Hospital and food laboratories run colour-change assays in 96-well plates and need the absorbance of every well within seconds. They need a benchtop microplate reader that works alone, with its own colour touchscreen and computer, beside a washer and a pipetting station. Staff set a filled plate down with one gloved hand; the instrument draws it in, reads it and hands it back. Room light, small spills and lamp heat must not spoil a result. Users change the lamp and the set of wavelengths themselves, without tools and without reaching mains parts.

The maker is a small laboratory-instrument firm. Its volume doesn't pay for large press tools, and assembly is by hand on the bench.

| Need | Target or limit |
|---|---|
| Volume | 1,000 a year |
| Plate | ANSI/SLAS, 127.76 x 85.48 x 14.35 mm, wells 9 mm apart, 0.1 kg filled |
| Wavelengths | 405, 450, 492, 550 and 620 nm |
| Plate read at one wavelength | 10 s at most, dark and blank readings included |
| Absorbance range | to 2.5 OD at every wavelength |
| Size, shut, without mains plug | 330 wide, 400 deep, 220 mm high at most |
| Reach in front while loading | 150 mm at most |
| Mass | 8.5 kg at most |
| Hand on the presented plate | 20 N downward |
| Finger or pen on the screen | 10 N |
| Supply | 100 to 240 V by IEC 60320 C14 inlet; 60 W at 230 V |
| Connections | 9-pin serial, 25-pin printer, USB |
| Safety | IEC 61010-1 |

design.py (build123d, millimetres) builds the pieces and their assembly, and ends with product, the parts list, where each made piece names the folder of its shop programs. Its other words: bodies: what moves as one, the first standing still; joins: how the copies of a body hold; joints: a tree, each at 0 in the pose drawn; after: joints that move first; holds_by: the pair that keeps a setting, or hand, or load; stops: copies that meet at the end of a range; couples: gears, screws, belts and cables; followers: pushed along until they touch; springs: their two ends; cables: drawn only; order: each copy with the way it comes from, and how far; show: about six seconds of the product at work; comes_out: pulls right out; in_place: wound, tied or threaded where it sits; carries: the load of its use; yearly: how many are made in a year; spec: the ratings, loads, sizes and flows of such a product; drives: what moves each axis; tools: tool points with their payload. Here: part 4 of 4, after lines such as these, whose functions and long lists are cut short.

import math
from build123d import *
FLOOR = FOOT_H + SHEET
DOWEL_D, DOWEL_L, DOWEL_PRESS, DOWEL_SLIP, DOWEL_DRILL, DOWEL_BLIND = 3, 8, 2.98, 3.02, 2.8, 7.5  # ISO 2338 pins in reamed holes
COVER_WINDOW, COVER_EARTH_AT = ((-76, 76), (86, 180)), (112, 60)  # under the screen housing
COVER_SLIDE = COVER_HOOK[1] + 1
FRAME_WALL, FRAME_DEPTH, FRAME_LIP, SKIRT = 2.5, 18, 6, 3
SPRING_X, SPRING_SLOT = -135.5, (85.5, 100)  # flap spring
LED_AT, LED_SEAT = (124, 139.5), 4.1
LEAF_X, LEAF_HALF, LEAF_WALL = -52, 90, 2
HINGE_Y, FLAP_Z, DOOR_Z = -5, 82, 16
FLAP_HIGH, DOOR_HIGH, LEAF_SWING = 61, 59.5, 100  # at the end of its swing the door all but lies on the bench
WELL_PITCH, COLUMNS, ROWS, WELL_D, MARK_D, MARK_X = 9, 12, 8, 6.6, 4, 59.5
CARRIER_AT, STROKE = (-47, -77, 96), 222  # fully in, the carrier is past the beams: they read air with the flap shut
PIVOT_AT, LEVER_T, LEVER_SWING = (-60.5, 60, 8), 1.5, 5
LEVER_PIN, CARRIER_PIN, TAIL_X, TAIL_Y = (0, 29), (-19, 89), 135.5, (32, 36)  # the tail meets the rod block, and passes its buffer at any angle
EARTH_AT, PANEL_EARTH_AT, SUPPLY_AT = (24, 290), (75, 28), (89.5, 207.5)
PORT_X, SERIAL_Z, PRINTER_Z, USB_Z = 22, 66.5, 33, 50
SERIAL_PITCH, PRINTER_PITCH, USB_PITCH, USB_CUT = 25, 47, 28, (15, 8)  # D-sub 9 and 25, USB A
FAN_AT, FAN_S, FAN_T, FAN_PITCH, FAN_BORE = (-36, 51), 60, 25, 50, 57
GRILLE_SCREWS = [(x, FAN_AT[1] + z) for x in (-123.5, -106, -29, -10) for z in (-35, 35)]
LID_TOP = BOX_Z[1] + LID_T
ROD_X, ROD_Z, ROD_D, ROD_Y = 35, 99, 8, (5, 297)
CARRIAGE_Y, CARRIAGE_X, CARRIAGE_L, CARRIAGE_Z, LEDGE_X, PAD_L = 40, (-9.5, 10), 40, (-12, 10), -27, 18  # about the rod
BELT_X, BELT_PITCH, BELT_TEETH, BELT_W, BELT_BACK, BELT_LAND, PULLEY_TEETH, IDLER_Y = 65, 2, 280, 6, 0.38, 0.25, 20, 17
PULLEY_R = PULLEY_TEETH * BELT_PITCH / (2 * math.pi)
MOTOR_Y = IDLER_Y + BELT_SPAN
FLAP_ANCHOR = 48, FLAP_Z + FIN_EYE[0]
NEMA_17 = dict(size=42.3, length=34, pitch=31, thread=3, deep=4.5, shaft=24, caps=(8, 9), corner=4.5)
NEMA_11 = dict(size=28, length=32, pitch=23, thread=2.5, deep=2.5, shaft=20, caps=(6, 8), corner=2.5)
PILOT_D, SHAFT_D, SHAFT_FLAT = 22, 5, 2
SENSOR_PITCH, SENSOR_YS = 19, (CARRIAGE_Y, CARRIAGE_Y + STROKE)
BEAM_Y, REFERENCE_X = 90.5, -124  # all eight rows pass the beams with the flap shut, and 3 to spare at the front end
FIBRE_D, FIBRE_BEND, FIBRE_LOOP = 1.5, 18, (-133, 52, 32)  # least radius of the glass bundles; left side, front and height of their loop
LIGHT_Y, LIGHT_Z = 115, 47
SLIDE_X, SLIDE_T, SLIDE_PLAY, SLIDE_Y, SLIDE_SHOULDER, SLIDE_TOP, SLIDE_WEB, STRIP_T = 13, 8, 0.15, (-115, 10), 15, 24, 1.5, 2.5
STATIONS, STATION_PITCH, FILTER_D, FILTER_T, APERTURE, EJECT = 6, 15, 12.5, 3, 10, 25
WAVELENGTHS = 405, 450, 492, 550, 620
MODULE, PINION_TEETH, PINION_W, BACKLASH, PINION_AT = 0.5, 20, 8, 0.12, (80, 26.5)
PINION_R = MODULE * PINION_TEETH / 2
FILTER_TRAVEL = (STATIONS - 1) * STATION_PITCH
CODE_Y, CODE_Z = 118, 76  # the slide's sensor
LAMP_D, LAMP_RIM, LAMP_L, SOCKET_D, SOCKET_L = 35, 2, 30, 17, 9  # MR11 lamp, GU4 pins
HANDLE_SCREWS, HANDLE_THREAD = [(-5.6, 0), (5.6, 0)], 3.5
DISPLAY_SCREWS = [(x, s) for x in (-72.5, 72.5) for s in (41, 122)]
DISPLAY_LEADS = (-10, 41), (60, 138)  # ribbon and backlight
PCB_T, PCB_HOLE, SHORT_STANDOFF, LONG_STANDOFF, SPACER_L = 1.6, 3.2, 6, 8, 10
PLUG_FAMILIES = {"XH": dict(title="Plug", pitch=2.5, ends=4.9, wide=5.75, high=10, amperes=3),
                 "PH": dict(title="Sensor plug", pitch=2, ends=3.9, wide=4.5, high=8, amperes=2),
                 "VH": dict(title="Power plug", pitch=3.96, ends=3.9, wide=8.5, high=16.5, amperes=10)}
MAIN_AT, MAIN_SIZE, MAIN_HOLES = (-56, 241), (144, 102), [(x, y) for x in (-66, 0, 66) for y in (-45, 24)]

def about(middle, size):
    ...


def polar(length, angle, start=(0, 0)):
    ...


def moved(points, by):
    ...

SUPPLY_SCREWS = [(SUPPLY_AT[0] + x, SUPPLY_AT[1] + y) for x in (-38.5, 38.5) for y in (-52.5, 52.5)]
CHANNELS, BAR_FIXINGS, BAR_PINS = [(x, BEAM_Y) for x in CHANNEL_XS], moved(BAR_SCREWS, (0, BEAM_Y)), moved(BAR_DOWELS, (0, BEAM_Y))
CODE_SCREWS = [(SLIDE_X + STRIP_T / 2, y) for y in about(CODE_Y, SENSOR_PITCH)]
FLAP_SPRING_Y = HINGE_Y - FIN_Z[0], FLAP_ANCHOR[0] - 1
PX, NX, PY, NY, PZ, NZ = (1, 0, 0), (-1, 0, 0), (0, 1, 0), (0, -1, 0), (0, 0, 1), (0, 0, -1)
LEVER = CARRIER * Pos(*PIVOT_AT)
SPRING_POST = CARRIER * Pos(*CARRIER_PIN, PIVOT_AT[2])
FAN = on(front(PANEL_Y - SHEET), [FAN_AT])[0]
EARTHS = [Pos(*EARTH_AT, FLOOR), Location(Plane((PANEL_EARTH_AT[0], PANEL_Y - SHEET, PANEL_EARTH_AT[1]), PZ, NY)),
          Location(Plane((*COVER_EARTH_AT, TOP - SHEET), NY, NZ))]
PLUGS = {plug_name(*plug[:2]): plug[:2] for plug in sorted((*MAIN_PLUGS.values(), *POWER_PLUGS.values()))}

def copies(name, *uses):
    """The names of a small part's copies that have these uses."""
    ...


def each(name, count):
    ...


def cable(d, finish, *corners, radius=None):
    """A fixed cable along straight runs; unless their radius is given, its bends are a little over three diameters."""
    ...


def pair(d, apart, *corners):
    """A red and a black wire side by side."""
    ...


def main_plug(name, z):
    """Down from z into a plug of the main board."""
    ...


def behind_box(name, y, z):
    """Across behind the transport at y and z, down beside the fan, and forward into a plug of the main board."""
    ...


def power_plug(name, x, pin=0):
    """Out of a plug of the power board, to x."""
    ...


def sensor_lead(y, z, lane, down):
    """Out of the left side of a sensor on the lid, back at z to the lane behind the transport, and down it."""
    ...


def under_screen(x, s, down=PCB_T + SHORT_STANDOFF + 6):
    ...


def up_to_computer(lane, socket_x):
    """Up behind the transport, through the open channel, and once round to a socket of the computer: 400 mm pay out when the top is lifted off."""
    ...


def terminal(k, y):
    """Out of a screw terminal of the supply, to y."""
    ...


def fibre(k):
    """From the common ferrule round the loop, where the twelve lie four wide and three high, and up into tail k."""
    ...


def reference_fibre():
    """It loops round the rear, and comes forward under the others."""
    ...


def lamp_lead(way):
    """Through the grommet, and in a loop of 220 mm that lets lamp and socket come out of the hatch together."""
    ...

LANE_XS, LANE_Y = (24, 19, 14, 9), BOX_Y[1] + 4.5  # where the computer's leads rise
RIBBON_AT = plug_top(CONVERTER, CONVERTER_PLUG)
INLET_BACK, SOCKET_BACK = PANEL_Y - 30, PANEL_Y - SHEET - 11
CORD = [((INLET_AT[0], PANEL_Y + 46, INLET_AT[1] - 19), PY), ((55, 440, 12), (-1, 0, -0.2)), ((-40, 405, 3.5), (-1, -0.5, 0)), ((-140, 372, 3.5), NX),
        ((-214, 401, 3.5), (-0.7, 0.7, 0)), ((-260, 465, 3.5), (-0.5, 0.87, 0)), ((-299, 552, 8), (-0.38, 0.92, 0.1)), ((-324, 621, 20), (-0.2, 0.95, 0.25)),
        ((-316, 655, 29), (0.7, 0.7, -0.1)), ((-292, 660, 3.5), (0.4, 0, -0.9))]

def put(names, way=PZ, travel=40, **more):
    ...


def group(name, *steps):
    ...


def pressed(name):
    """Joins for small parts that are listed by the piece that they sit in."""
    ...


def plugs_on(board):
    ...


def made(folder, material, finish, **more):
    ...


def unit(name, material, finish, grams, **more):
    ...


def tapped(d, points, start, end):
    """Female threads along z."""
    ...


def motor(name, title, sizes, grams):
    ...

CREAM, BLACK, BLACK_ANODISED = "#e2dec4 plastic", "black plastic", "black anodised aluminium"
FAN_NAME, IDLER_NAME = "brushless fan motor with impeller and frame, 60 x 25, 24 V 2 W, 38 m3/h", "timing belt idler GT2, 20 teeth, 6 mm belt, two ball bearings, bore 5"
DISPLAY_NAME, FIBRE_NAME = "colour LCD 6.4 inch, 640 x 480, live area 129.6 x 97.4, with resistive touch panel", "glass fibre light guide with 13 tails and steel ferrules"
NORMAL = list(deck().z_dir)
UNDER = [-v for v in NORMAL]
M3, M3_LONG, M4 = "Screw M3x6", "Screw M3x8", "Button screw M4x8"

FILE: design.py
CLINCH = "Clinch nut M3"
FIRST_ROW = BEAM_Y - CARRIER_AT[1] - WELL_PITCH * (ROWS - 1) / 2  # carrier travel that brings the rear row into the beams

product = {
    "name": "Benchtop 96-well absorbance reader with touchscreen",
    "yearly": 1000,
    "pieces": {
        "Base tray": made("base_tray", "galvanised steel DX51D", "zinc steel"),
        "Rear panel": made("rear_panel", "steel DC01", "#38363a paint"),
        "Grille cover": made("grille_cover", "steel DC01", "#38363a paint"),
        "Lamp partition": made("lamp_partition", "galvanised steel DX51D", "zinc steel"),
        "Top cover": made("top_cover", "steel DC01", "#4e5058 paint"),
        "Front frame": made("front_frame", "PC-ABS V0", CREAM),
        "Screen housing": made("screen_housing", "ABS V0", CREAM),
        "Lamp cover": made("lamp_cover", "PC-ABS V0", CREAM),
        "Light pipe": made("light_pipe", "acrylic", "#6fae3c plastic"),
        "Flap": made("flap", "ABS", CREAM),
        "Flap lining": made("flap_lining", "ABS", "#2e2e30 plastic"),
        "Flap spring": made("flap_spring", "stainless steel 304", "stainless steel"),
        "Filter door": made("filter_door", "ABS", CREAM),
        "Screen bracket": made("screen_bracket", "galvanised steel DX51D", "zinc steel"),
        "Screen gasket": made("screen_gasket", "foam", "black rubber"),
        "Transport box": made("transport_box", "aluminium 5052-H32", BLACK_ANODISED),
        "Box lid": made("box_lid", "aluminium 5052-H32", BLACK_ANODISED),
        "Front strip": made("front_strip", "stainless steel 304", "stainless steel"),
        "Pillar": made("pillar", "aluminium 6061-T6", "aluminium"),
        "Rod block": made("rod_block", "aluminium 6061-T6", BLACK_ANODISED),
        "Slide rail": made("slide_rail", "acetal (POM)", BLACK),
        "Carriage": made("carriage", "aluminium 6061-T6", BLACK_ANODISED),
        "Flag": made("flag", "stainless steel 304", "stainless steel"),
        "Carrier": made("carrier", "PBT-GF30", "#262626 plastic"),
        "Clamp lever": made("clamp_lever", "steel DC01", "blackened steel"),
        "Clamp finger": made("clamp_finger", "stainless steel 304", "stainless steel"),
        "Pivot bush": made("pivot_bush", "brass C360", "nickel"),
        "Clamp spring": made("clamp_spring", "stainless steel 304", "stainless steel"),
        "Idler post": made("idler_post", "stainless steel 303", "stainless steel"),
        "Lower lens bar": made("lower_lens_bar", "aluminium 6061-T6", BLACK_ANODISED),
        "Upper lens bar": made("upper_lens_bar", "aluminium 6061-T6", BLACK_ANODISED),
        "Diode gasket": made("diode_gasket", "foam", "black rubber"),
        "Detector shield": made("detector_shield", "steel DC01", "tin"),
        "Filter plate": made("filter_plate", "aluminium 5052-H32", BLACK_ANODISED),
        "Filter guide": made("filter_guide", "PBT-GF30", BLACK),
        "Filter slide": made("filter_slide", "acetal (POM)", BLACK),
        "Filter keeper": made("filter_keeper", "stainless steel 304", "stainless steel"),
        "Pinion": made("pinion", "PA6", "white plastic"),
        "Lamp block": made("lamp_block", "aluminium 6061-T6", BLACK_ANODISED),
        "Condenser tube": made("condenser_tube", "aluminium 6061-T6", BLACK_ANODISED),
        "Lamp clip": made("lamp_clip", "stainless spring steel 301", "stainless steel", flexible=True),
        "Socket clip": made("socket_clip", "stainless spring steel 301", "stainless steel", flexible=True),
        "Lamp handle": made("lamp_handle", "stainless steel 304", "stainless steel"),
        "Lower insert": made("lower_insert", "foam", "#3a3a3c plastic"),
        "Guide insert": made("guide_insert", "foam", "#3a3a3c plastic"),
        "Upper insert": made("upper_insert", "foam", "#3a3a3c plastic"),
        "Main board": made("main_board", "FR4", "FR4"),
        "Power board": made("power_board", "FR4", "FR4"),
        "Converter board": made("converter_board", "FR4", "FR4"),
        **motor("Carrier motor", "NEMA stepper motor 17, 42 x 34, D shaft 5 with a full-length flat, 0.26 N m", NEMA_17, (53.2, 162.6, 4.1)),
        **motor("Filter motor", "NEMA stepper motor 11, 28 x 32, D shaft 5 with a full-length flat, 0.06 N m", NEMA_11, (19.2, 87.3, 3.5)),
        "Pulley": unit("timing pulley GT2, 20 teeth, 6 mm belt, bore 5", "aluminium 6061", "aluminium", 6,
                       threads=[{"male": False, "d": 3, "pitch": 0.5, "from": [*polar(SHAFT_D / 2, angle), 3.5], "to": [*polar(8, angle), 3.5]} for angle in (90, 180)]),
        "Idler wheel": unit(IDLER_NAME, "aluminium 6061", "aluminium", 4),
        "Idler inner rings": unit(IDLER_NAME, "bearing steel", "ground steel", 1.3),
        "Belt": unit("timing belt round-tooth 2 mm, 6 wide, endless, 560 long, 280 teeth", "rubber", "black rubber", 4.1, flexible=True),
        "Belt clamp": unit("toothed clamp plate for GT2 belt, 6 wide", "aluminium 6061", "aluminium", 1.5),
        "Guide rod": unit("hardened and ground shaft 8 h6 x 292", "hardened steel", "ground steel", 115),
        "Carriage bush": unit("sintered bronze bush 8 x 12 x 12, bore E7, outside r7, for an H7 housing", "sintered bronze", "bronze", 5),
        "Rod buffer": unit("rubber buffer ring 7.8 x 11 x 5", "rubber", "black rubber", 0.28),
        "Spring anchor": unit("grooved pin with neck DIN 1469, 3 x 8", "stainless steel", "stainless steel", 0.4),
        "Spring post": unit("screw-in post for tension springs, M3 x 4, hexagon 5.5, pin 3 with groove", "stainless steel", "stainless steel", 0.83,
                            threads=[{"male": True, "d": 3, "pitch": 0.5, "from": [0, 0, 0], "to": [0, 0, -4]}]),
        "Slotted sensor": unit("slotted optical switch, 3.4 mm gap, 5 V, lead at the side", "pc", BLACK, 1.5),
        "Lens": unit("singlet lens 6 mm, plano-convex, f 10 mm, glass", "glass", "clear glass", 0.14),
        "Condenser lens": unit("singlet lens 12.7 mm, plano-convex, f 25.4 mm, glass", "glass", "clear glass", 0.85),
        "Spill window": unit("glass strip 112 x 12 x 1", "glass", "clear glass", 3.4),
        "Heat filter": unit("heat-absorbing glass filter 20 x 3, thermally toughened", "glass", "clear glass", 2.4),
        "Heat filter circlip": unit("bore circlip DIN 472 20 x 1, groove 21 x 1.1", "spring steel", "blackened steel", 0.87, flexible=True),
        "Pinion ring": unit("push-on retaining clip for a 5 mm shaft, 11.5 x 0.25", "spring steel", "blackened steel", 0.15, flexible=True),
        "Lock washer": unit("spring lock washer M4, DIN 127 B, 4.1 x 7.6 x 0.9", "zinc steel", "zinc steel", 0.19),
        "Interference filter": unit("interference filter 12.5 x 3, 10 nm band (405, 450, 492, 550, 620 nm)", "glass", "#7a4fb0 plastic", 0.9),
        "Fibre ferrule": unit(FIBRE_NAME, "stainless steel", "stainless steel", 9),
        "Fibre tail": unit(FIBRE_NAME, "stainless steel", "stainless steel", 0.5),
        "Photodiode": unit("silicon photodiode, 5.8 x 5.8 active, ceramic case 10.1 x 8.9 x 2", "ceramic", "white plastic", 0.6),
        "Lamp": unit("halogen reflector lamp MR11, GU4, 12 V 20 W, narrow spot", "glass", "chrome", 14),
        "Lamp socket": unit("ceramic lamp socket GU4 with leads, and two M2.5 threads in its back", "ceramic", "white plastic", 5,
                            threads=tapped(2.5, HANDLE_SCREWS, SOCKET_L, SOCKET_L - HANDLE_THREAD)),
        "Display": unit(DISPLAY_NAME, "steel and glass", "zinc steel", 190, threads=tapped(3, DISPLAY_SCREWS, 0, 5.5)),
        "Touch panel": unit(DISPLAY_NAME, "glass", "#7474b4 plastic", 60),
        "Computer": unit("PC/104 single-board computer 5 V 6 W, with LCD, touch, RS-232, USB and printer ports", "FR4", "green paint", 95),
        "Backlight inverter": unit("backlight inverter 5 V 3 W", "FR4", "green paint", 12),
        "Touch pen": unit("stylus for resistive touch panels, 8 x 154", "acetal", BLACK, 8),
        "Power supply": unit("enclosed switching supply, 100 to 240 V in, 24 V 4.5 A 108 W out", "aluminium", "aluminium", 340,
                             threads=tapped(3, moved(SUPPLY_SCREWS, [-v for v in SUPPLY_AT]), 0, 3)),
        "Fan frame": unit(FAN_NAME, "pbt, glass-filled", BLACK, 37.7),
        "Fan rotor": unit(FAN_NAME, "pbt, glass-filled", "dark grey plastic", 26),
        "Mains inlet": unit("IEC C14 inlet module 250 V with two-pole rocker switch and two 2 A fuses", "pa6", BLACK, 45),
        "Mains plug": unit("mains cord with IEC C13 connector, 3 x 0.75 mm2", "pvc", "grey plastic", 30),
        "Serial socket": unit("D-sub socket, 9 pins", "steel and pbt", "zinc steel", 7, threads=tapped(3, [(x, 0) for x in about(0, SERIAL_PITCH)], 0, -4.5)),
        "Printer socket": unit("D-sub socket, 25 pins", "steel and pbt", "zinc steel", 13, threads=tapped(3, [(x, 0) for x in about(0, PRINTER_PITCH)], 0, -4.5)),
        "USB socket": unit("USB A panel socket with lead", "pvc", BLACK, 9, threads=tapped(3, [(x, 0) for x in about(0, USB_PITCH)], 0, -7)),
        "Jack screw": unit("D-sub jack screw M3", "brass", "nickel", 0.8, threads=[{"male": True, "d": 3, "pitch": 0.5, "from": [0, 0, 0], "to": [0, 0, -5]}]),
        "Board spacer": unit("hexagon standoff M3 x 10, female-female, 5.5 across flats, brass", "brass", "brass", 1.76,
                             threads=[thread for end in (0, SPACER_L) for thread in tapped(3, [(0, 0)], end, SPACER_L / 2)]),
        "Earth tag": unit("crimp ring terminal M4", "copper", "tin", 1),
        **{name: unit("keyed header with plug, {pitch} mm pitch, {amperes} A, {pins}-way".format(pins=pins, **PLUG_FAMILIES[family]), "pa6", "white plastic", 2 if family == "VH" else 0.8)
           for name, (family, pins) in PLUGS.items()},
        "Power LED": unit("green indicator LED 3 mm, 2 V 20 mA, 0.04 W", "epoxy", "green plastic", 0.1),
        "Hinge pin": unit("grooved pin ISO 8745, 2 x 8, grooves on half its length", "stainless steel", "stainless steel", 0.2),
        "Flap rod": unit("hinge pin 2 x 178, knurled at one end", "stainless steel", "stainless steel", 4.4),
        "Door strike": unit("self-adhesive steel disc for magnets, 12 x 1", "zinc steel", "zinc steel", 0.9),
        "Hot mark": unit("self-adhesive label 60 x 30, hot-surface symbol IEC 60417-5041 and the words: switch off and let the lamp cool before you touch it", "pvc", "#e8b820 plastic", 0.5),
        "Grommet": unit("split rubber grommet for an 8 mm hole in 1.2 mm sheet, bore 5", "rubber", "black rubber", 0.3),
        "Foot": unit("rubber foot 20 x 10, screw hole M4, 9 kg", "rubber", "black rubber", 3.4),
        "Flap buffer": unit("push-in rubber bumper 6.5 for a 3 mm hole", "rubber", "black rubber", 0.1),
        **{name: {"bought": standard} for name, standard in {
            "Door magnet": "MAGNET 6x3", "Idler clip": "DIN6799 4", "Earth stud": "STUD M4x10", "Rivet": "RIVET 2x2.5", "Dowel": "ISO2338 3x8",
            "Screw M3x3": "ISO7045 M3x3", "Screw M3x6": "ISO7045 M3x6", "Screw M3x8": "ISO7045 M3x8", "Screw M3x10": "ISO7045 M3x10", "Screw M2.5x4": "ISO7045 M2.5x4",
            "Button screw M4x8": "ISO7380 M4x8", "Button screw M4x10": "ISO7380 M4x10", "Cap screw M3x8": "ISO4762 M3x8",
            "Nut M3": "ISO4032 M3", "Nut M4": "ISO4032 M4", "Brass insert": "INSERT M3x4",
            "Tapping screw 2.2x5": "TAPPING 2.2x5", "Tapping screw 2.9x6.5": "TAPPING 2.9x6.5", "Tapping screw 2.9x9.5": "TAPPING 2.9x9.5",
            "Set screw M2.5x4": "ISO4026 M2.5x4", "Set screw M3x5": "ISO4026 M3x5", "Set screw M3x8": "ISO4026 M3x8",
            "Clinch nut M3": "CLINCH M3", "Clinch nut M4": "CLINCH M4", "Standoff M3x6": "STANDOFF M3x6", "Standoff M3x8": "STANDOFF M3x8"}.items()},
    },
    "bodies": {
        "case": ["Base tray-1"],
        "carrier": ["Carrier-1", "Carriage-1", *each("Carriage bush", 2), "Flag-1", "Belt clamp-1", *each("Cap screw M3x8", 2), *copies(M3, "flag"), *copies(M3_LONG, "carrier"),
                    *copies("Dowel", "Carriage-1"), "Pivot bush-1", "Screw M3x10-1", "Brass insert-5", "Brass insert-6", "Spring post-1", "Clamp spring-1"],
        "clamp": ["Clamp lever-1", "Clamp finger-1", *each("Rivet", 2), "Spring anchor-1"],
        "flap": ["Flap-1", "Flap lining-1"],
        "door": ["Filter door-1", "Door magnet-1"],
        "filter slide": ["Filter slide-1", "Filter keeper-1", *each("Interference filter", len(WAVELENGTHS)), *each("Tapping screw 2.2x5", 2)],
        "pulley": ["Carrier motor shaft-1", "Pulley-1", *copies("Set screw M3x5", "pulley")],
        "idler": ["Idler wheel-1"],
        "pinion": ["Filter motor shaft-1", "Pinion-1", "Pinion ring-1"],
        "fan": ["Fan rotor-1"],
    },
    # Set screws, the spring's post and the screws of carriage, carrier and clamp are locked with thread glue
    "joins": [
        *[[copy, host, "press"] for name in (CLINCH, "Standoff M3x6", "Standoff M3x8", "Dowel") for copy, host in pressed(name)],
        *[[copy, "Base tray-1", "press"] for copy in (*each("Clinch nut M4", 4), "Earth stud-1")],
        *[[copy, "Screen housing-1", "press"] for copy in each("Brass insert", 4)],  # the six knurled inserts are pressed in hot
        *[[copy, "Front frame-1", "press"] for copy in (*each("Hinge pin", 2), "Flap rod-1")],
        *[[copy, "Front frame-1", "press"] for copy in each("Flap buffer", 2)],  # each is pushed through until its barb holds
        *[[copy, "Carriage-1", "press"] for copy in each("Carriage bush", 2)],
        *[[copy, "Guide rod-1", "press"] for copy in each("Rod buffer", 2)],
        *[[copy, host, "press"] for copy, host in zip(each("Spring anchor", 2), ("Clamp lever-1", "Transport box-1"))],
        *[[copy, host, "glue"] for copy, host in pressed("Lens")],
        *[[copy, host, "solder"] for name in PLUGS for copy, host in pressed(name)],  # the header is soldered, and the cable's plug comes off it
        *[[copy, "Converter board-1", "solder"] for copy in each("Photodiode", COLUMNS + 1)],  # by two legs that aren't drawn
        ["Earth stud-2", "Rear panel-1", "press"], ["Earth stud-3", "Top cover-1", "press"],
        ["Brass insert-5", "Carrier-1", "press"], ["Brass insert-6", "Carrier-1", "press"],
        ["Pinion-1", "Filter motor shaft-1", "press"], ["Pinion ring-1", "Filter motor shaft-1", "clamp"],
        ["Lamp socket-1", "Lamp-1", "press"], ["Mains plug-1", "Mains inlet-1", "press"],  # spring contacts grip the pins, and both pull off by hand
        ["Socket clip-1", "Lamp socket-1", "snap"],  # it shuts the lamp in its slot, where the two leaves press the rim
        ["Condenser lens-1", "Condenser tube-1", "glue"], ["Light pipe-1", "Lamp cover-1", "glue"], ["Power LED-1", "Front frame-1", "glue"],
        ["Flap lining-1", "Flap-1", "glue"], ["Door magnet-1", "Filter door-1", "glue"], ["Door strike-1", "Front frame-1", "glue"], ["Hot mark-1", "Front frame-1", "glue"],
        ["Spill window-1", "Transport box-1", "glue"], ["Diode gasket-1", "Box lid-1", "glue"],
        ["Screen gasket-1", "Touch panel-1", "glue"], ["Touch panel-1", "Display-1", "glue"], ["Front strip-1", "Box lid-1", "glue"],
        ["Lamp cover-1", "Front frame-1", "snap"], ["Touch pen-1", "Screen housing-1", "rests"],
    ],
    "joints": [
        {"name": "carrier", "type": "slide", "on": "case", "moves": "carrier", "at": [ROD_X, CARRIAGE_Y, ROD_Z], "axis": PY, "range": [0, STROKE]},
        {"name": "filter", "type": "slide", "on": "case", "moves": "filter slide", "at": [SLIDE_X + SLIDE_T / 2, PINION_AT[0], LIGHT_Z], "axis": PY,
         "range": [-EJECT, FILTER_TRAVEL], "after": {"door": 90}, "comes_out": True},
        {"name": "flap", "type": "hinge", "on": "case", "moves": "flap", "at": [LEAF_X, HINGE_Y, FLAP_Z], "axis": PX, "range": [-90, LEAF_SWING - 90], "after": {"carrier": STROKE}},
        {"name": "clamp", "type": "hinge", "on": "carrier", "moves": "clamp", "at": list(LEVER.position), "axis": PZ, "range": [-LEVER_SWING, 0], "after": {"carrier": STROKE}},
        {"name": "door", "type": "hinge", "on": "case", "moves": "door", "at": [LEAF_X, HINGE_Y, DOOR_Z], "axis": PX, "range": [0, LEAF_SWING],
         "holds_by": ["Door magnet-1", "Door strike-1"]},
        {"name": "pulley", "type": "hinge", "on": "case", "moves": "pulley", "at": [BELT_X, MOTOR_Y, ROD_Z], "axis": NZ},
        {"name": "idler", "type": "hinge", "on": "case", "moves": "idler", "at": [BELT_X, IDLER_Y, ROD_Z], "axis": NZ},
        {"name": "pinion", "type": "hinge", "on": "case", "moves": "pinion", "at": [SLIDE_X + SLIDE_T / 2, *PINION_AT], "axis": NX},
        {"name": "fan", "type": "hinge", "on": "case", "moves": "fan", "at": list(FAN.position), "axis": PY},
    ],
    "stops": [
        {"joint": "carrier", "at": 0, "between": ["Carriage bush-1", "Rod buffer-1"]},
        {"joint": "carrier", "at": STROKE, "between": ["Carriage bush-2", "Rod buffer-2"]},
        {"joint": "filter", "at": FILTER_TRAVEL, "between": ["Filter slide-1", "Filter guide-1"]},
        {"joint": "flap", "at": -90, "between": ["Flap lining-1", "Flap buffer-2"]},
        {"joint": "clamp", "at": -LEVER_SWING, "between": ["Clamp lever-1", "Carrier-1"]},
        {"joint": "flap", "at": LEAF_SWING - 90, "between": ["Flap-1", "Front frame-1"]},
        {"joint": "door", "at": 0, "between": ["Filter door-1", "Front frame-1"]},
        {"joint": "door", "at": LEAF_SWING, "between": ["Filter door-1", "Front frame-1"]},
    ],
    "couples": [
        # The pulley moves the belt, whose straight run is clamped to the carriage: 40 mm a turn
        {"follows": "pulley", "drive": "carrier", "ratio": math.degrees(1 / PULLEY_R), "between": ["Pulley-1", "Belt clamp-1"], "belt": "Belt-1"},
        {"follows": "idler", "drive": "pulley", "between": ["Idler wheel-1", "Pulley-1"], "belt": "Belt-1"},
        {"follows": "pinion", "drive": "filter", "ratio": math.degrees(1 / PINION_R), "between": ["Pinion-1", "Filter slide-1"]},
    ],
    "followers": [
        {"joint": "flap", "between": ["Flap-1", "Carrier-1"], "toward": -1},
        {"joint": "clamp", "between": ["Clamp lever-1", "Rod block-1"], "toward": -1},
    ],
    "springs": [
        {"copy": "Flap spring-1", "from": ["flap", [SPRING_X, FLAP_SPRING_Y[0], FLAP_ANCHOR[1]]], "to": ["case", [SPRING_X, FLAP_SPRING_Y[1], FLAP_ANCHOR[1]]]},
        {"copy": "Clamp spring-1", "from": ["clamp", list((LEVER * Pos(LEVER_PIN[0] + 1.5, LEVER_PIN[1], 5)).position)],
         "to": ["carrier", list((SPRING_POST * Pos(-1.5, 0, 5)).position)]},
    ],
    # Half the holding torque is rated: 0.13 N m on the pulley, 0.03 N m on the pinion
    "drives": [
        {"joint": "carrier", "by": ["Carrier motor-1", "Carrier motor shaft-1"], "rated": 20, "peak": 40, "speed": 100, "brake": False},
        {"joint": "filter", "by": ["Filter motor-1", "Filter motor shaft-1"], "rated": 6, "peak": 12, "speed": 100, "brake": False},
        {"joint": "fan", "by": ["Fan frame-1", "Fan rotor-1"], "rated": 0.002, "peak": 0.004, "speed": 25000, "brake": False},
    ],
    "tools": [{"on": "Carrier-1", "at": list(CARRIER_AT), "payload_kg": 0.1}],
    # Rails
    #   Mains 100 to 240 V, 110 VA: cord, inlet with two-pole switch and two 2 A fuses, supply. The switch cuts every drive; tray, rear panel and top cover have an earth stud each.
    #   24 V, 4.5 A from the supply by a 10 A plug to the power board: 2.7 A if all ran at once, behind its slow 4 A fuse, with the fan (0.08 A) and the main board (1.2 A).
    #   12 V, 1.7 A from U1 of the power board to the lamp, switched by the main board.
    #   The lamp is out while the carrier opens the flap. While it burns, both motors get half their current, and the 24 V rail carries 2.0 A at most.
    #   5 V, 2 A from U2 of the power board to computer, display and inverter, by two cores of AWG 24 each way; U2 is set to 5.14 V for the drop in that lead.
    #   5 V, 0.2 A from U2 of the main board to its logic and the power light, and by Q1 to the three sensors, which are off during every reading.
    #   8 V, 20 mA from the linear U3 of the main board by the ribbon to the converter board.
    #   0 V meets the detector shield and the box's lid at one place: the converter board's front right screw.
    # Drives and sensors, each by a cable to the main board's plug of its name
    #   Carrier motor, 1.3 A a phase: bridges U5 and U6. Filter motor, 0.67 A a phase: bridges U7 and U8. Neither has a brake or an encoder.
    #   Out, in and filter sensors: inputs of the controller U1: converter board, by the ribbon to the controller's SPI.
    #   Computer and rear socket: RS-232, each through one channel of the main board's U4.
    # The leads are tied into looms; the ties aren't drawn
    "cables": [
        {"d": 7, "finish": "#8c9088 rubber", "through": [["case", list(p), list(way)] for p, way in CORD]},
        cable(2.2, "brown plastic", *terminal(3, 280), (118, 280, 62), (118, INLET_BACK, 62)),
        cable(2.2, "blue plastic", *terminal(2, 280), (104, 280, 62), (104, INLET_BACK, 62)),
        # The four earth leads meet at the inlet's earth terminal; their ends are drawn apart
        cable(2.2, "#9cc030 plastic", *terminal(1, 276), (111, 288, 42), (111, INLET_BACK, 42)),
        cable(2.2, "#9cc030 plastic", (EARTH_AT[0] + 16, EARTH_AT[1], FLOOR + 2), (97, EARTH_AT[1], FLOOR + 2), (111, 283, 32), (111, INLET_BACK, 32)),
        cable(2.2, "#9cc030 plastic", (EARTHS[1] * Pos(16, 0, 2)).position, (EARTHS[1] * Pos(24, 0, 2)).position, (92, 305, 52), (92, 272, 54), (111, 272, 54), (111, INLET_BACK, 52)),
        cable(2.2, "#9cc030 plastic", *[(EARTHS[2] * Pos(x, 0, 2)).position for x in (16, 27)],  # folded once, so that the top can be laid beside the case
              *[(COVER_EARTH_AT[0], y, z) for y, z in ((33, 124), (135, 124), (135, 108), (33, 108), (33, 92), (135, 92), (170, 117), (277, 117))], (111, 277, 72), (111, INLET_BACK, 72)),
        *[cable(1.8, colour, *power_plug("supply", 122, pin), (122, 262 + pin, 46 + pin), (SUPPLY_AT[0] + 9.5 * k, 280, 41), *terminal(k, 280)[::-1])
          for colour, pin, k in (("red plastic", -2, -2), (BLACK, 2, -1))],
        *[cable(1.8, "white plastic", *lamp_lead(way)) for way in (-1, 1)],
        *pair(1.2, (1.3, 1.6, 1.3), *power_plug("fan", 129), (129, 313, 91), (FAN_AT[0], 313, 91), (FAN_AT[0], 313, FAN_AT[1] + FAN_S / 2 - 0.2)),
        cable(3.5, "grey plastic", *power_plug("main", 134), (134, 240, 60), (4, 240, 60), *main_plug("power", 60)),
        cable(3, "red plastic", *power_plug("computer", 124), (124, 188, 108), (124, LANE_Y, 108), (LANE_XS[0], LANE_Y, 108), *up_to_computer(0, -9)),
        cable(3, BLACK, (BELT_X - NEMA_17["size"] / 2, 275, 53), *main_plug("carrier motor", 53)),
        cable(2.5, BLACK, (51, PINION_AT[0], PINION_AT[1] + NEMA_11["size"] / 2), (51, PINION_AT[0], 78), (-11, 74, 78), (-11, 74, 20), (-11, 150, 20), (-11, 185, 56), (-11, 216, 56),
              (-78, 216, 56), *main_plug("filter motor", 56)),
        cable(3, "grey plastic", (CODE_SCREWS[0][0] - 6.3, CODE_Y, CODE_Z + 3), (-11, CODE_Y, CODE_Z + 3), (-11, 208, 68), (-94, 208, 68), *main_plug("filter sensor", 68)),
        *pair(1, (2.5, 1, 1), (LED_AT[0], FRAME_WALL + 5, LED_AT[1] - 0.5), (LED_AT[0], 30, LED_AT[1] - 0.5), (136, 70, 105), (136, 319.5, 105), (-116, 319.5, 105), (-116, 319.5, 62), *main_plug("light", 62)),
        cable(1, "grey plastic", RIBBON_AT, (RIBBON_AT.X, RIBBON_AT.Y, 142.3), (55, RIBBON_AT.Y, 142.3), (55, BEAM_Y + 12, 130), (55, 316.8, 130), (55, 316.8, 114), *behind_box("converter", 316.8, 114)),
        cable(3, "grey plastic", *sensor_lead(SENSOR_YS[0], 131, 314, 97), *behind_box("out sensor", 314, 97)),
        cable(3, "grey plastic", *sensor_lead(SENSOR_YS[1], LID_TOP + 3, 310.5, 103), *behind_box("in sensor", 310.5, 103)),
        cable(2.5, "grey plastic", *main_plug("computer", 76)[::-1], (LANE_XS[3], 286, 76), (LANE_XS[3], LANE_Y, 76), *up_to_computer(3, -37)),
        cable(2.5, "grey plastic", *main_plug("serial", SERIAL_Z)[::-1], (PORT_X, 298, SERIAL_Z), (PORT_X, SOCKET_BACK, SERIAL_Z)),
        cable(1, "grey plastic", (PORT_X, SOCKET_BACK, PRINTER_Z), (PORT_X, 294, PRINTER_Z), (34, 292, 60), (34, 292, 76), (LANE_XS[1], LANE_Y, 78), *up_to_computer(1, -17)),
        cable(3, BLACK, (PORT_X, SOCKET_BACK - 13, USB_Z), (PORT_X, 284, USB_Z), (PORT_X, 284, 76), (LANE_XS[2], LANE_Y, 76), *up_to_computer(2, -25)),
        cable(0.6, "#c08030 plastic", under_screen(-10, 50, 10), under_screen(*DISPLAY_LEADS[0], 10), under_screen(*DISPLAY_LEADS[0], 0)),
        cable(1.5, "red plastic", under_screen(31.5, 72), under_screen(31.5, 72, 20), under_screen(60, 62.5, 20), under_screen(60, 62.5, 12.6)),
        cable(1.5, "white plastic", under_screen(60, 117.5, 12.6), under_screen(60, 117.5, 18.5), under_screen(*DISPLAY_LEADS[1], 18.5), under_screen(*DISPLAY_LEADS[1], 0)),
        *[cable(FIBRE_D, BLACK, *corners, radius=FIBRE_BEND) for corners in (*map(fibre, range(COLUMNS)), reference_fibre())],
    ],
    "order": [
        put("Base tray-1"),
        put(each("Clinch nut M4", 4)), put(copies(CLINCH, "Base tray-1"), PY), put("Earth stud-1", NZ),
        put(each("Foot", 4), NZ), put(copies(M4, "feet"), NZ),
        put("Earth tag-1"), put("Lock washer-1"), put(copies("Nut M4", "earth")[0]),
        put("Lower insert-1", PZ, 90),
        group("filter slide", put("Filter slide-1"), put(each("Interference filter", len(WAVELENGTHS)), PX), put("Filter keeper-1", PX), put(each("Tapping screw 2.2x5", 2), PX)),
        group("loaded guide", put("Filter guide-1"), put("@filter slide", NY, 140)),
        group("condenser", put("Condenser tube-1"), put("Condenser lens-1", PX)),
        group("filter guide",
              put("Filter plate-1"), put(copies(CLINCH, "Filter plate-1")[:2]), put(copies(CLINCH, "Filter plate-1")[2:], NZ, 8),
              put(["Filter motor-1", "Filter motor stator-1", "Filter motor shaft-1"], PX), put(each("Screw M2.5x4", 2), NX), put("Pinion-1", NX), put("Pinion ring-1", NX),
              put("@loaded guide", NX), put(copies("Tapping screw 2.9x9.5", "guide"), PX),
              put("Slotted sensor-3"), put(copies(M3, "code")),
              put("Nut M3-1", NX), put("@condenser", NX), put("Set screw M3x8-1", NZ)),
        put("@filter guide", PZ, 90), put(copies(M3, "plate"), NZ), put("Guide insert-1", PZ, 90),
        group("lamp house", put("Lamp block-1"), put("Heat filter-1", PX), put("Heat filter circlip-1", PX), put("Lamp clip-1", PX), put(copies(M3, "clip"), PX)),
        put("@lamp house", PZ, 90), put(copies(M4, "lamp"), NZ),
        group("partition",
              put("Lamp partition-1"), put(copies(CLINCH, "Lamp partition-1")[:2], PZ, 8), put(copies(CLINCH, "Lamp partition-1")[2:], PY), put("Grommet-1", PY),
              put("Socket clip-1", NY), put(copies("Screw M3x3", "socket clip"), NY)),
        put("@partition", PZ, 90), put(copies(M3, "partition"), NZ),
        group("lower bar",
              put("Lower lens bar-1"), put(copies("Dowel", "Lower lens bar-1") + copies("Lens", "Lower lens bar-1")),
              put(each("Fibre tail", len(CHANNELS)), NZ), put(each("Set screw M2.5x4", len(CHANNELS)), NY)),
        group("carriage",
              put("Carriage-1"), put("Carriage bush-1", NY), put("Carriage bush-2", PY), put(copies("Dowel", "Carriage-1")), put("Flag-1"), put(copies(M3, "flag"))),
        *[group(f"rod block {k}", put(f"Rod block-{k}"), put(copies("Dowel", f"Rod block-{k}"), NZ)) for k in (1, 2)],
        group("rod",
              put("Guide rod-1"), put("@carriage", NY, 70), put("Rod buffer-1", NY), put("Rod buffer-2", PY), put("@rod block 1", NY), put("@rod block 2", PY),
              put(copies("Set screw M3x5", "rod"))),
        group("carrier", put("Carrier-1"), put(["Brass insert-5", "Brass insert-6"]), put("Spring post-1")),
        group("clamp", put("Clamp lever-1"), put("Spring anchor-1"), put("Clamp finger-1"), put(each("Rivet", 2))),  # the rivets are drawn as set
        group("upper bar", put("Upper lens bar-1"), put(copies("Dowel", "Upper lens bar-1")), put(copies("Lens", "Upper lens bar-1"), NZ)),
        group("converter board", put("Converter board-1"), *[put(diode, NZ) for diode in each("Photodiode", COLUMNS + 1)], put(plugs_on("Converter board-1"))),
        group("lid",
              put("Box lid-1"), put(copies(CLINCH, "Box lid-1")[:4] + copies("Standoff M3x6", "Box lid-1"), NZ), put(copies(CLINCH, "Box lid-1")[4:], PY), put("Front strip-1", NY),
              put("@upper bar", NZ), put(copies(M3_LONG, "upper bar")), put(each("Slotted sensor", 2)), put(copies(M3, "sensors")),
              put("Diode gasket-1"), put("@converter board"), put("Detector shield-1"), put(copies(M3, "converter"))),
        group("transport",
              put("Transport box-1"), put(copies(CLINCH, "Transport box-1"), NZ, 8), put(copies("Standoff M3x8", "Transport box-1") + ["Spring anchor-2"], NX, 12),
              put(copies("Dowel", "Transport box-1")), put("Spill window-1"),
              put(each("Pillar", 4), NZ), put(copies(M4, "pillar tops")),
              put("@lower bar", NZ), put(copies(M3_LONG, "lower bar")),
              put(["Carrier motor-1", "Carrier motor stator-1", "Carrier motor shaft-1"], NZ), put(copies(M3, "motor")), put("Pulley-1"),
              *[put(screw, way, 8) for screw, way in zip(copies("Set screw M3x5", "pulley"), (PY, NX))],
              put("Idler post-1"), put(copies(M4, "idler"), NZ), put(["Idler wheel-1", "Idler inner rings-1"]), put("Idler clip-1", NX, 12),
              put("@rod"), put(copies(M3_LONG, "rod"), NZ),
              {"put": ["Belt-1"], "in_place": "wound"},  # the endless belt is slipped over both flanges with the idler slack
              put("Belt clamp-1"), put(each("Cap screw M3x8", 2), PX, 32),
              {"put": ["@carrier"], "path": [[0, 0, DOWEL_L / 2 + 0.5], [0, -70, 0]]}, put(copies(M3_LONG, "carrier")),
              put("Slide rail-1", NY, 430), put(copies("Tapping screw 2.9x9.5", "rail"), NZ),
              put("@clamp"), put("Pivot bush-1"), put("Screw M3x10-1"), put("Clamp spring-1"),
              put("@lid"), put(copies(M3, "lid"))),
        # The light guide is one unit: its legs, 180 mm and longer, reach the tube while the transport is held 100 above its seat; each end is listed where it is clamped
        put("Fibre ferrule-1", NX, 20), put(copies("Set screw M3x5", "ferrule")),
        put("@transport", PZ, 100), put(copies(M4, "pillar feet"), NZ),
        group("power board", put("Power board-1"), put(plugs_on("Power board-1"), PX)),
        put("@power board", PX, 60), put(copies(M3, "power"), PX),
        {"put": ["Power supply-1"], "path": [[0, 0, 5], [0, 190, 0]]}, put(copies("Screw M3x3", "supply"), NZ),
        group("main board", put("Main board-1"), put(plugs_on("Main board-1")), put(each("Board spacer", len(MAIN_HOLES)), NZ), put(copies(M3, "main"))),
        put("@main board", PY, 140), put(copies(M3, "spacers"), NZ),
        group("rear panel",
              put("Rear panel-1"), put(copies(CLINCH, "Rear panel-1")[:3], PZ, 4), put(copies(CLINCH, "Rear panel-1")[3:], NY),
              put("Earth stud-2", PY), put("Earth tag-2", NY), put("Lock washer-2", NY), put(copies("Nut M4", "earth")[1], NY),
              put("Mains inlet-1", PY), put(copies(M3_LONG, "inlet"), PY),
              put(["Fan frame-1", "Fan rotor-1"], NY), put(copies("Nut M4", "fan")[:2], NX, 12), put(copies("Nut M4", "fan")[2:], PX, 12), put(each("Button screw M4x10", 4), PY),
              put("Grille cover-1", PY), put(each("Tapping screw 2.9x6.5", len(GRILLE_SCREWS)), PY),
              put(["Serial socket-1", "Printer socket-1", "USB socket-1"], NY), put(each("Jack screw", 4) + copies(M3, "usb"), PY)),
        put("@rear panel", PY, 40), put(copies(M3, "panel"), NZ),
        group("front frame", put("Front frame-1"), put([*each("Flap buffer", 2), "Door strike-1", "Hot mark-1"], NY), put("Power LED-1", PY)),
        put("@front frame", NY, 160), put(copies(M3, "frame"), NY),
        put("Flap spring-1", NY, 70),
        group("flap", put("Flap-1"), put("Flap lining-1")),
        put("@flap", NY, 140), put("Flap rod-1", NX, 190),
        group("door", put("Filter door-1"), put("Door magnet-1", PY)),
        put("@door", NY, 140), put("Hinge pin-1", NX), put("Hinge pin-2", PX),
        group("lamp", put("Lamp-1"), put("Lamp socket-1", PX), put("Lamp handle-1", PX), put(["Screw M2.5x4-3", "Screw M2.5x4-4"], PX)),
        put("@lamp", NY, 150),  # its leads are laid into the partition and plugged while the top is off
        put("Upper insert-1"),
        group("screen",
              put("Screen bracket-1"), put(copies(CLINCH, "Screen bracket-1"), PZ, 4), put(copies("Standoff M3x6", "Screen bracket-1"), NORMAL),
              put(["Display-1", "Touch panel-1"], NORMAL), put(copies(M3, "display"), UNDER, 8), put("Screen gasket-1", NORMAL),
              put(["Computer-1", "Backlight inverter-1"], UNDER, 8), put(copies(M3, "computer"), UNDER, 8)),
        group("housing", put("Screen housing-1"), put(each("Brass insert", 4), NZ)),
        group("top",
              put("Top cover-1"), put("Earth stud-3"), put("Earth tag-3", NZ), put("Lock washer-3", NZ), put(copies("Nut M4", "earth")[2], NZ),
              put("@screen"), put(copies(M3, "bracket"), NZ), put("@housing", PZ, 60), put(copies(M3, "housing"), NZ)),
        {"put": ["@top"], "path": [[0, COVER_SLIDE, 0], [0, 0, 150]]}, put(copies(M3, "cover"), PY),
        group("lamp cover", put("Lamp cover-1"), put("Light pipe-1", PY)),
        put("@lamp cover", NY), put("Touch pen-1"), put("Mains plug-1", PY),
    ],

    "show": [
        {"move": {"carrier": FIRST_ROW, "filter": FILTER_TRAVEL}, "seconds": 1.4, "steady": True},
        {"move": {"carrier": STROKE}, "seconds": 0.9, "steady": True},
        {"move": {"filter": 4 * STATION_PITCH}, "seconds": 0.2, "steady": True},
        {"move": {"carrier": FIRST_ROW, "fan": 720}, "seconds": 0.9, "steady": True},
        {"move": {"carrier": STROKE, "filter": STATION_PITCH, "fan": 1440}, "seconds": 0.9, "steady": True},
        {"move": {"carrier": FIRST_ROW, "fan": 2160}, "seconds": 0.9, "steady": True},
        {"move": {"carrier": 0, "filter": 0}, "seconds": 1.4, "steady": True},
    ],
    "spec": {"grams": 7300, "volts": 230, "watts": 60,
             "loads": [{"on": "Carrier-1", "newtons": 20, "way": NZ, "at": list(CARRIER_AT)},  # a hand that sets the plate down
                       {"on": "Touch panel-1", "newtons": 10, "way": UNDER}],
             "work": [{"drive": "carrier", "by": "motor", "out": "carrier", "travel": STROKE, "newtons": 5, "rated": 20},
                      {"drive": "filter", "by": "motor", "out": "filter", "travel": FILTER_TRAVEL + EJECT, "newtons": 1, "rated": 6}]},
    "carries": [{"on": ["Carrier-1"], "newtons": 1}],
}
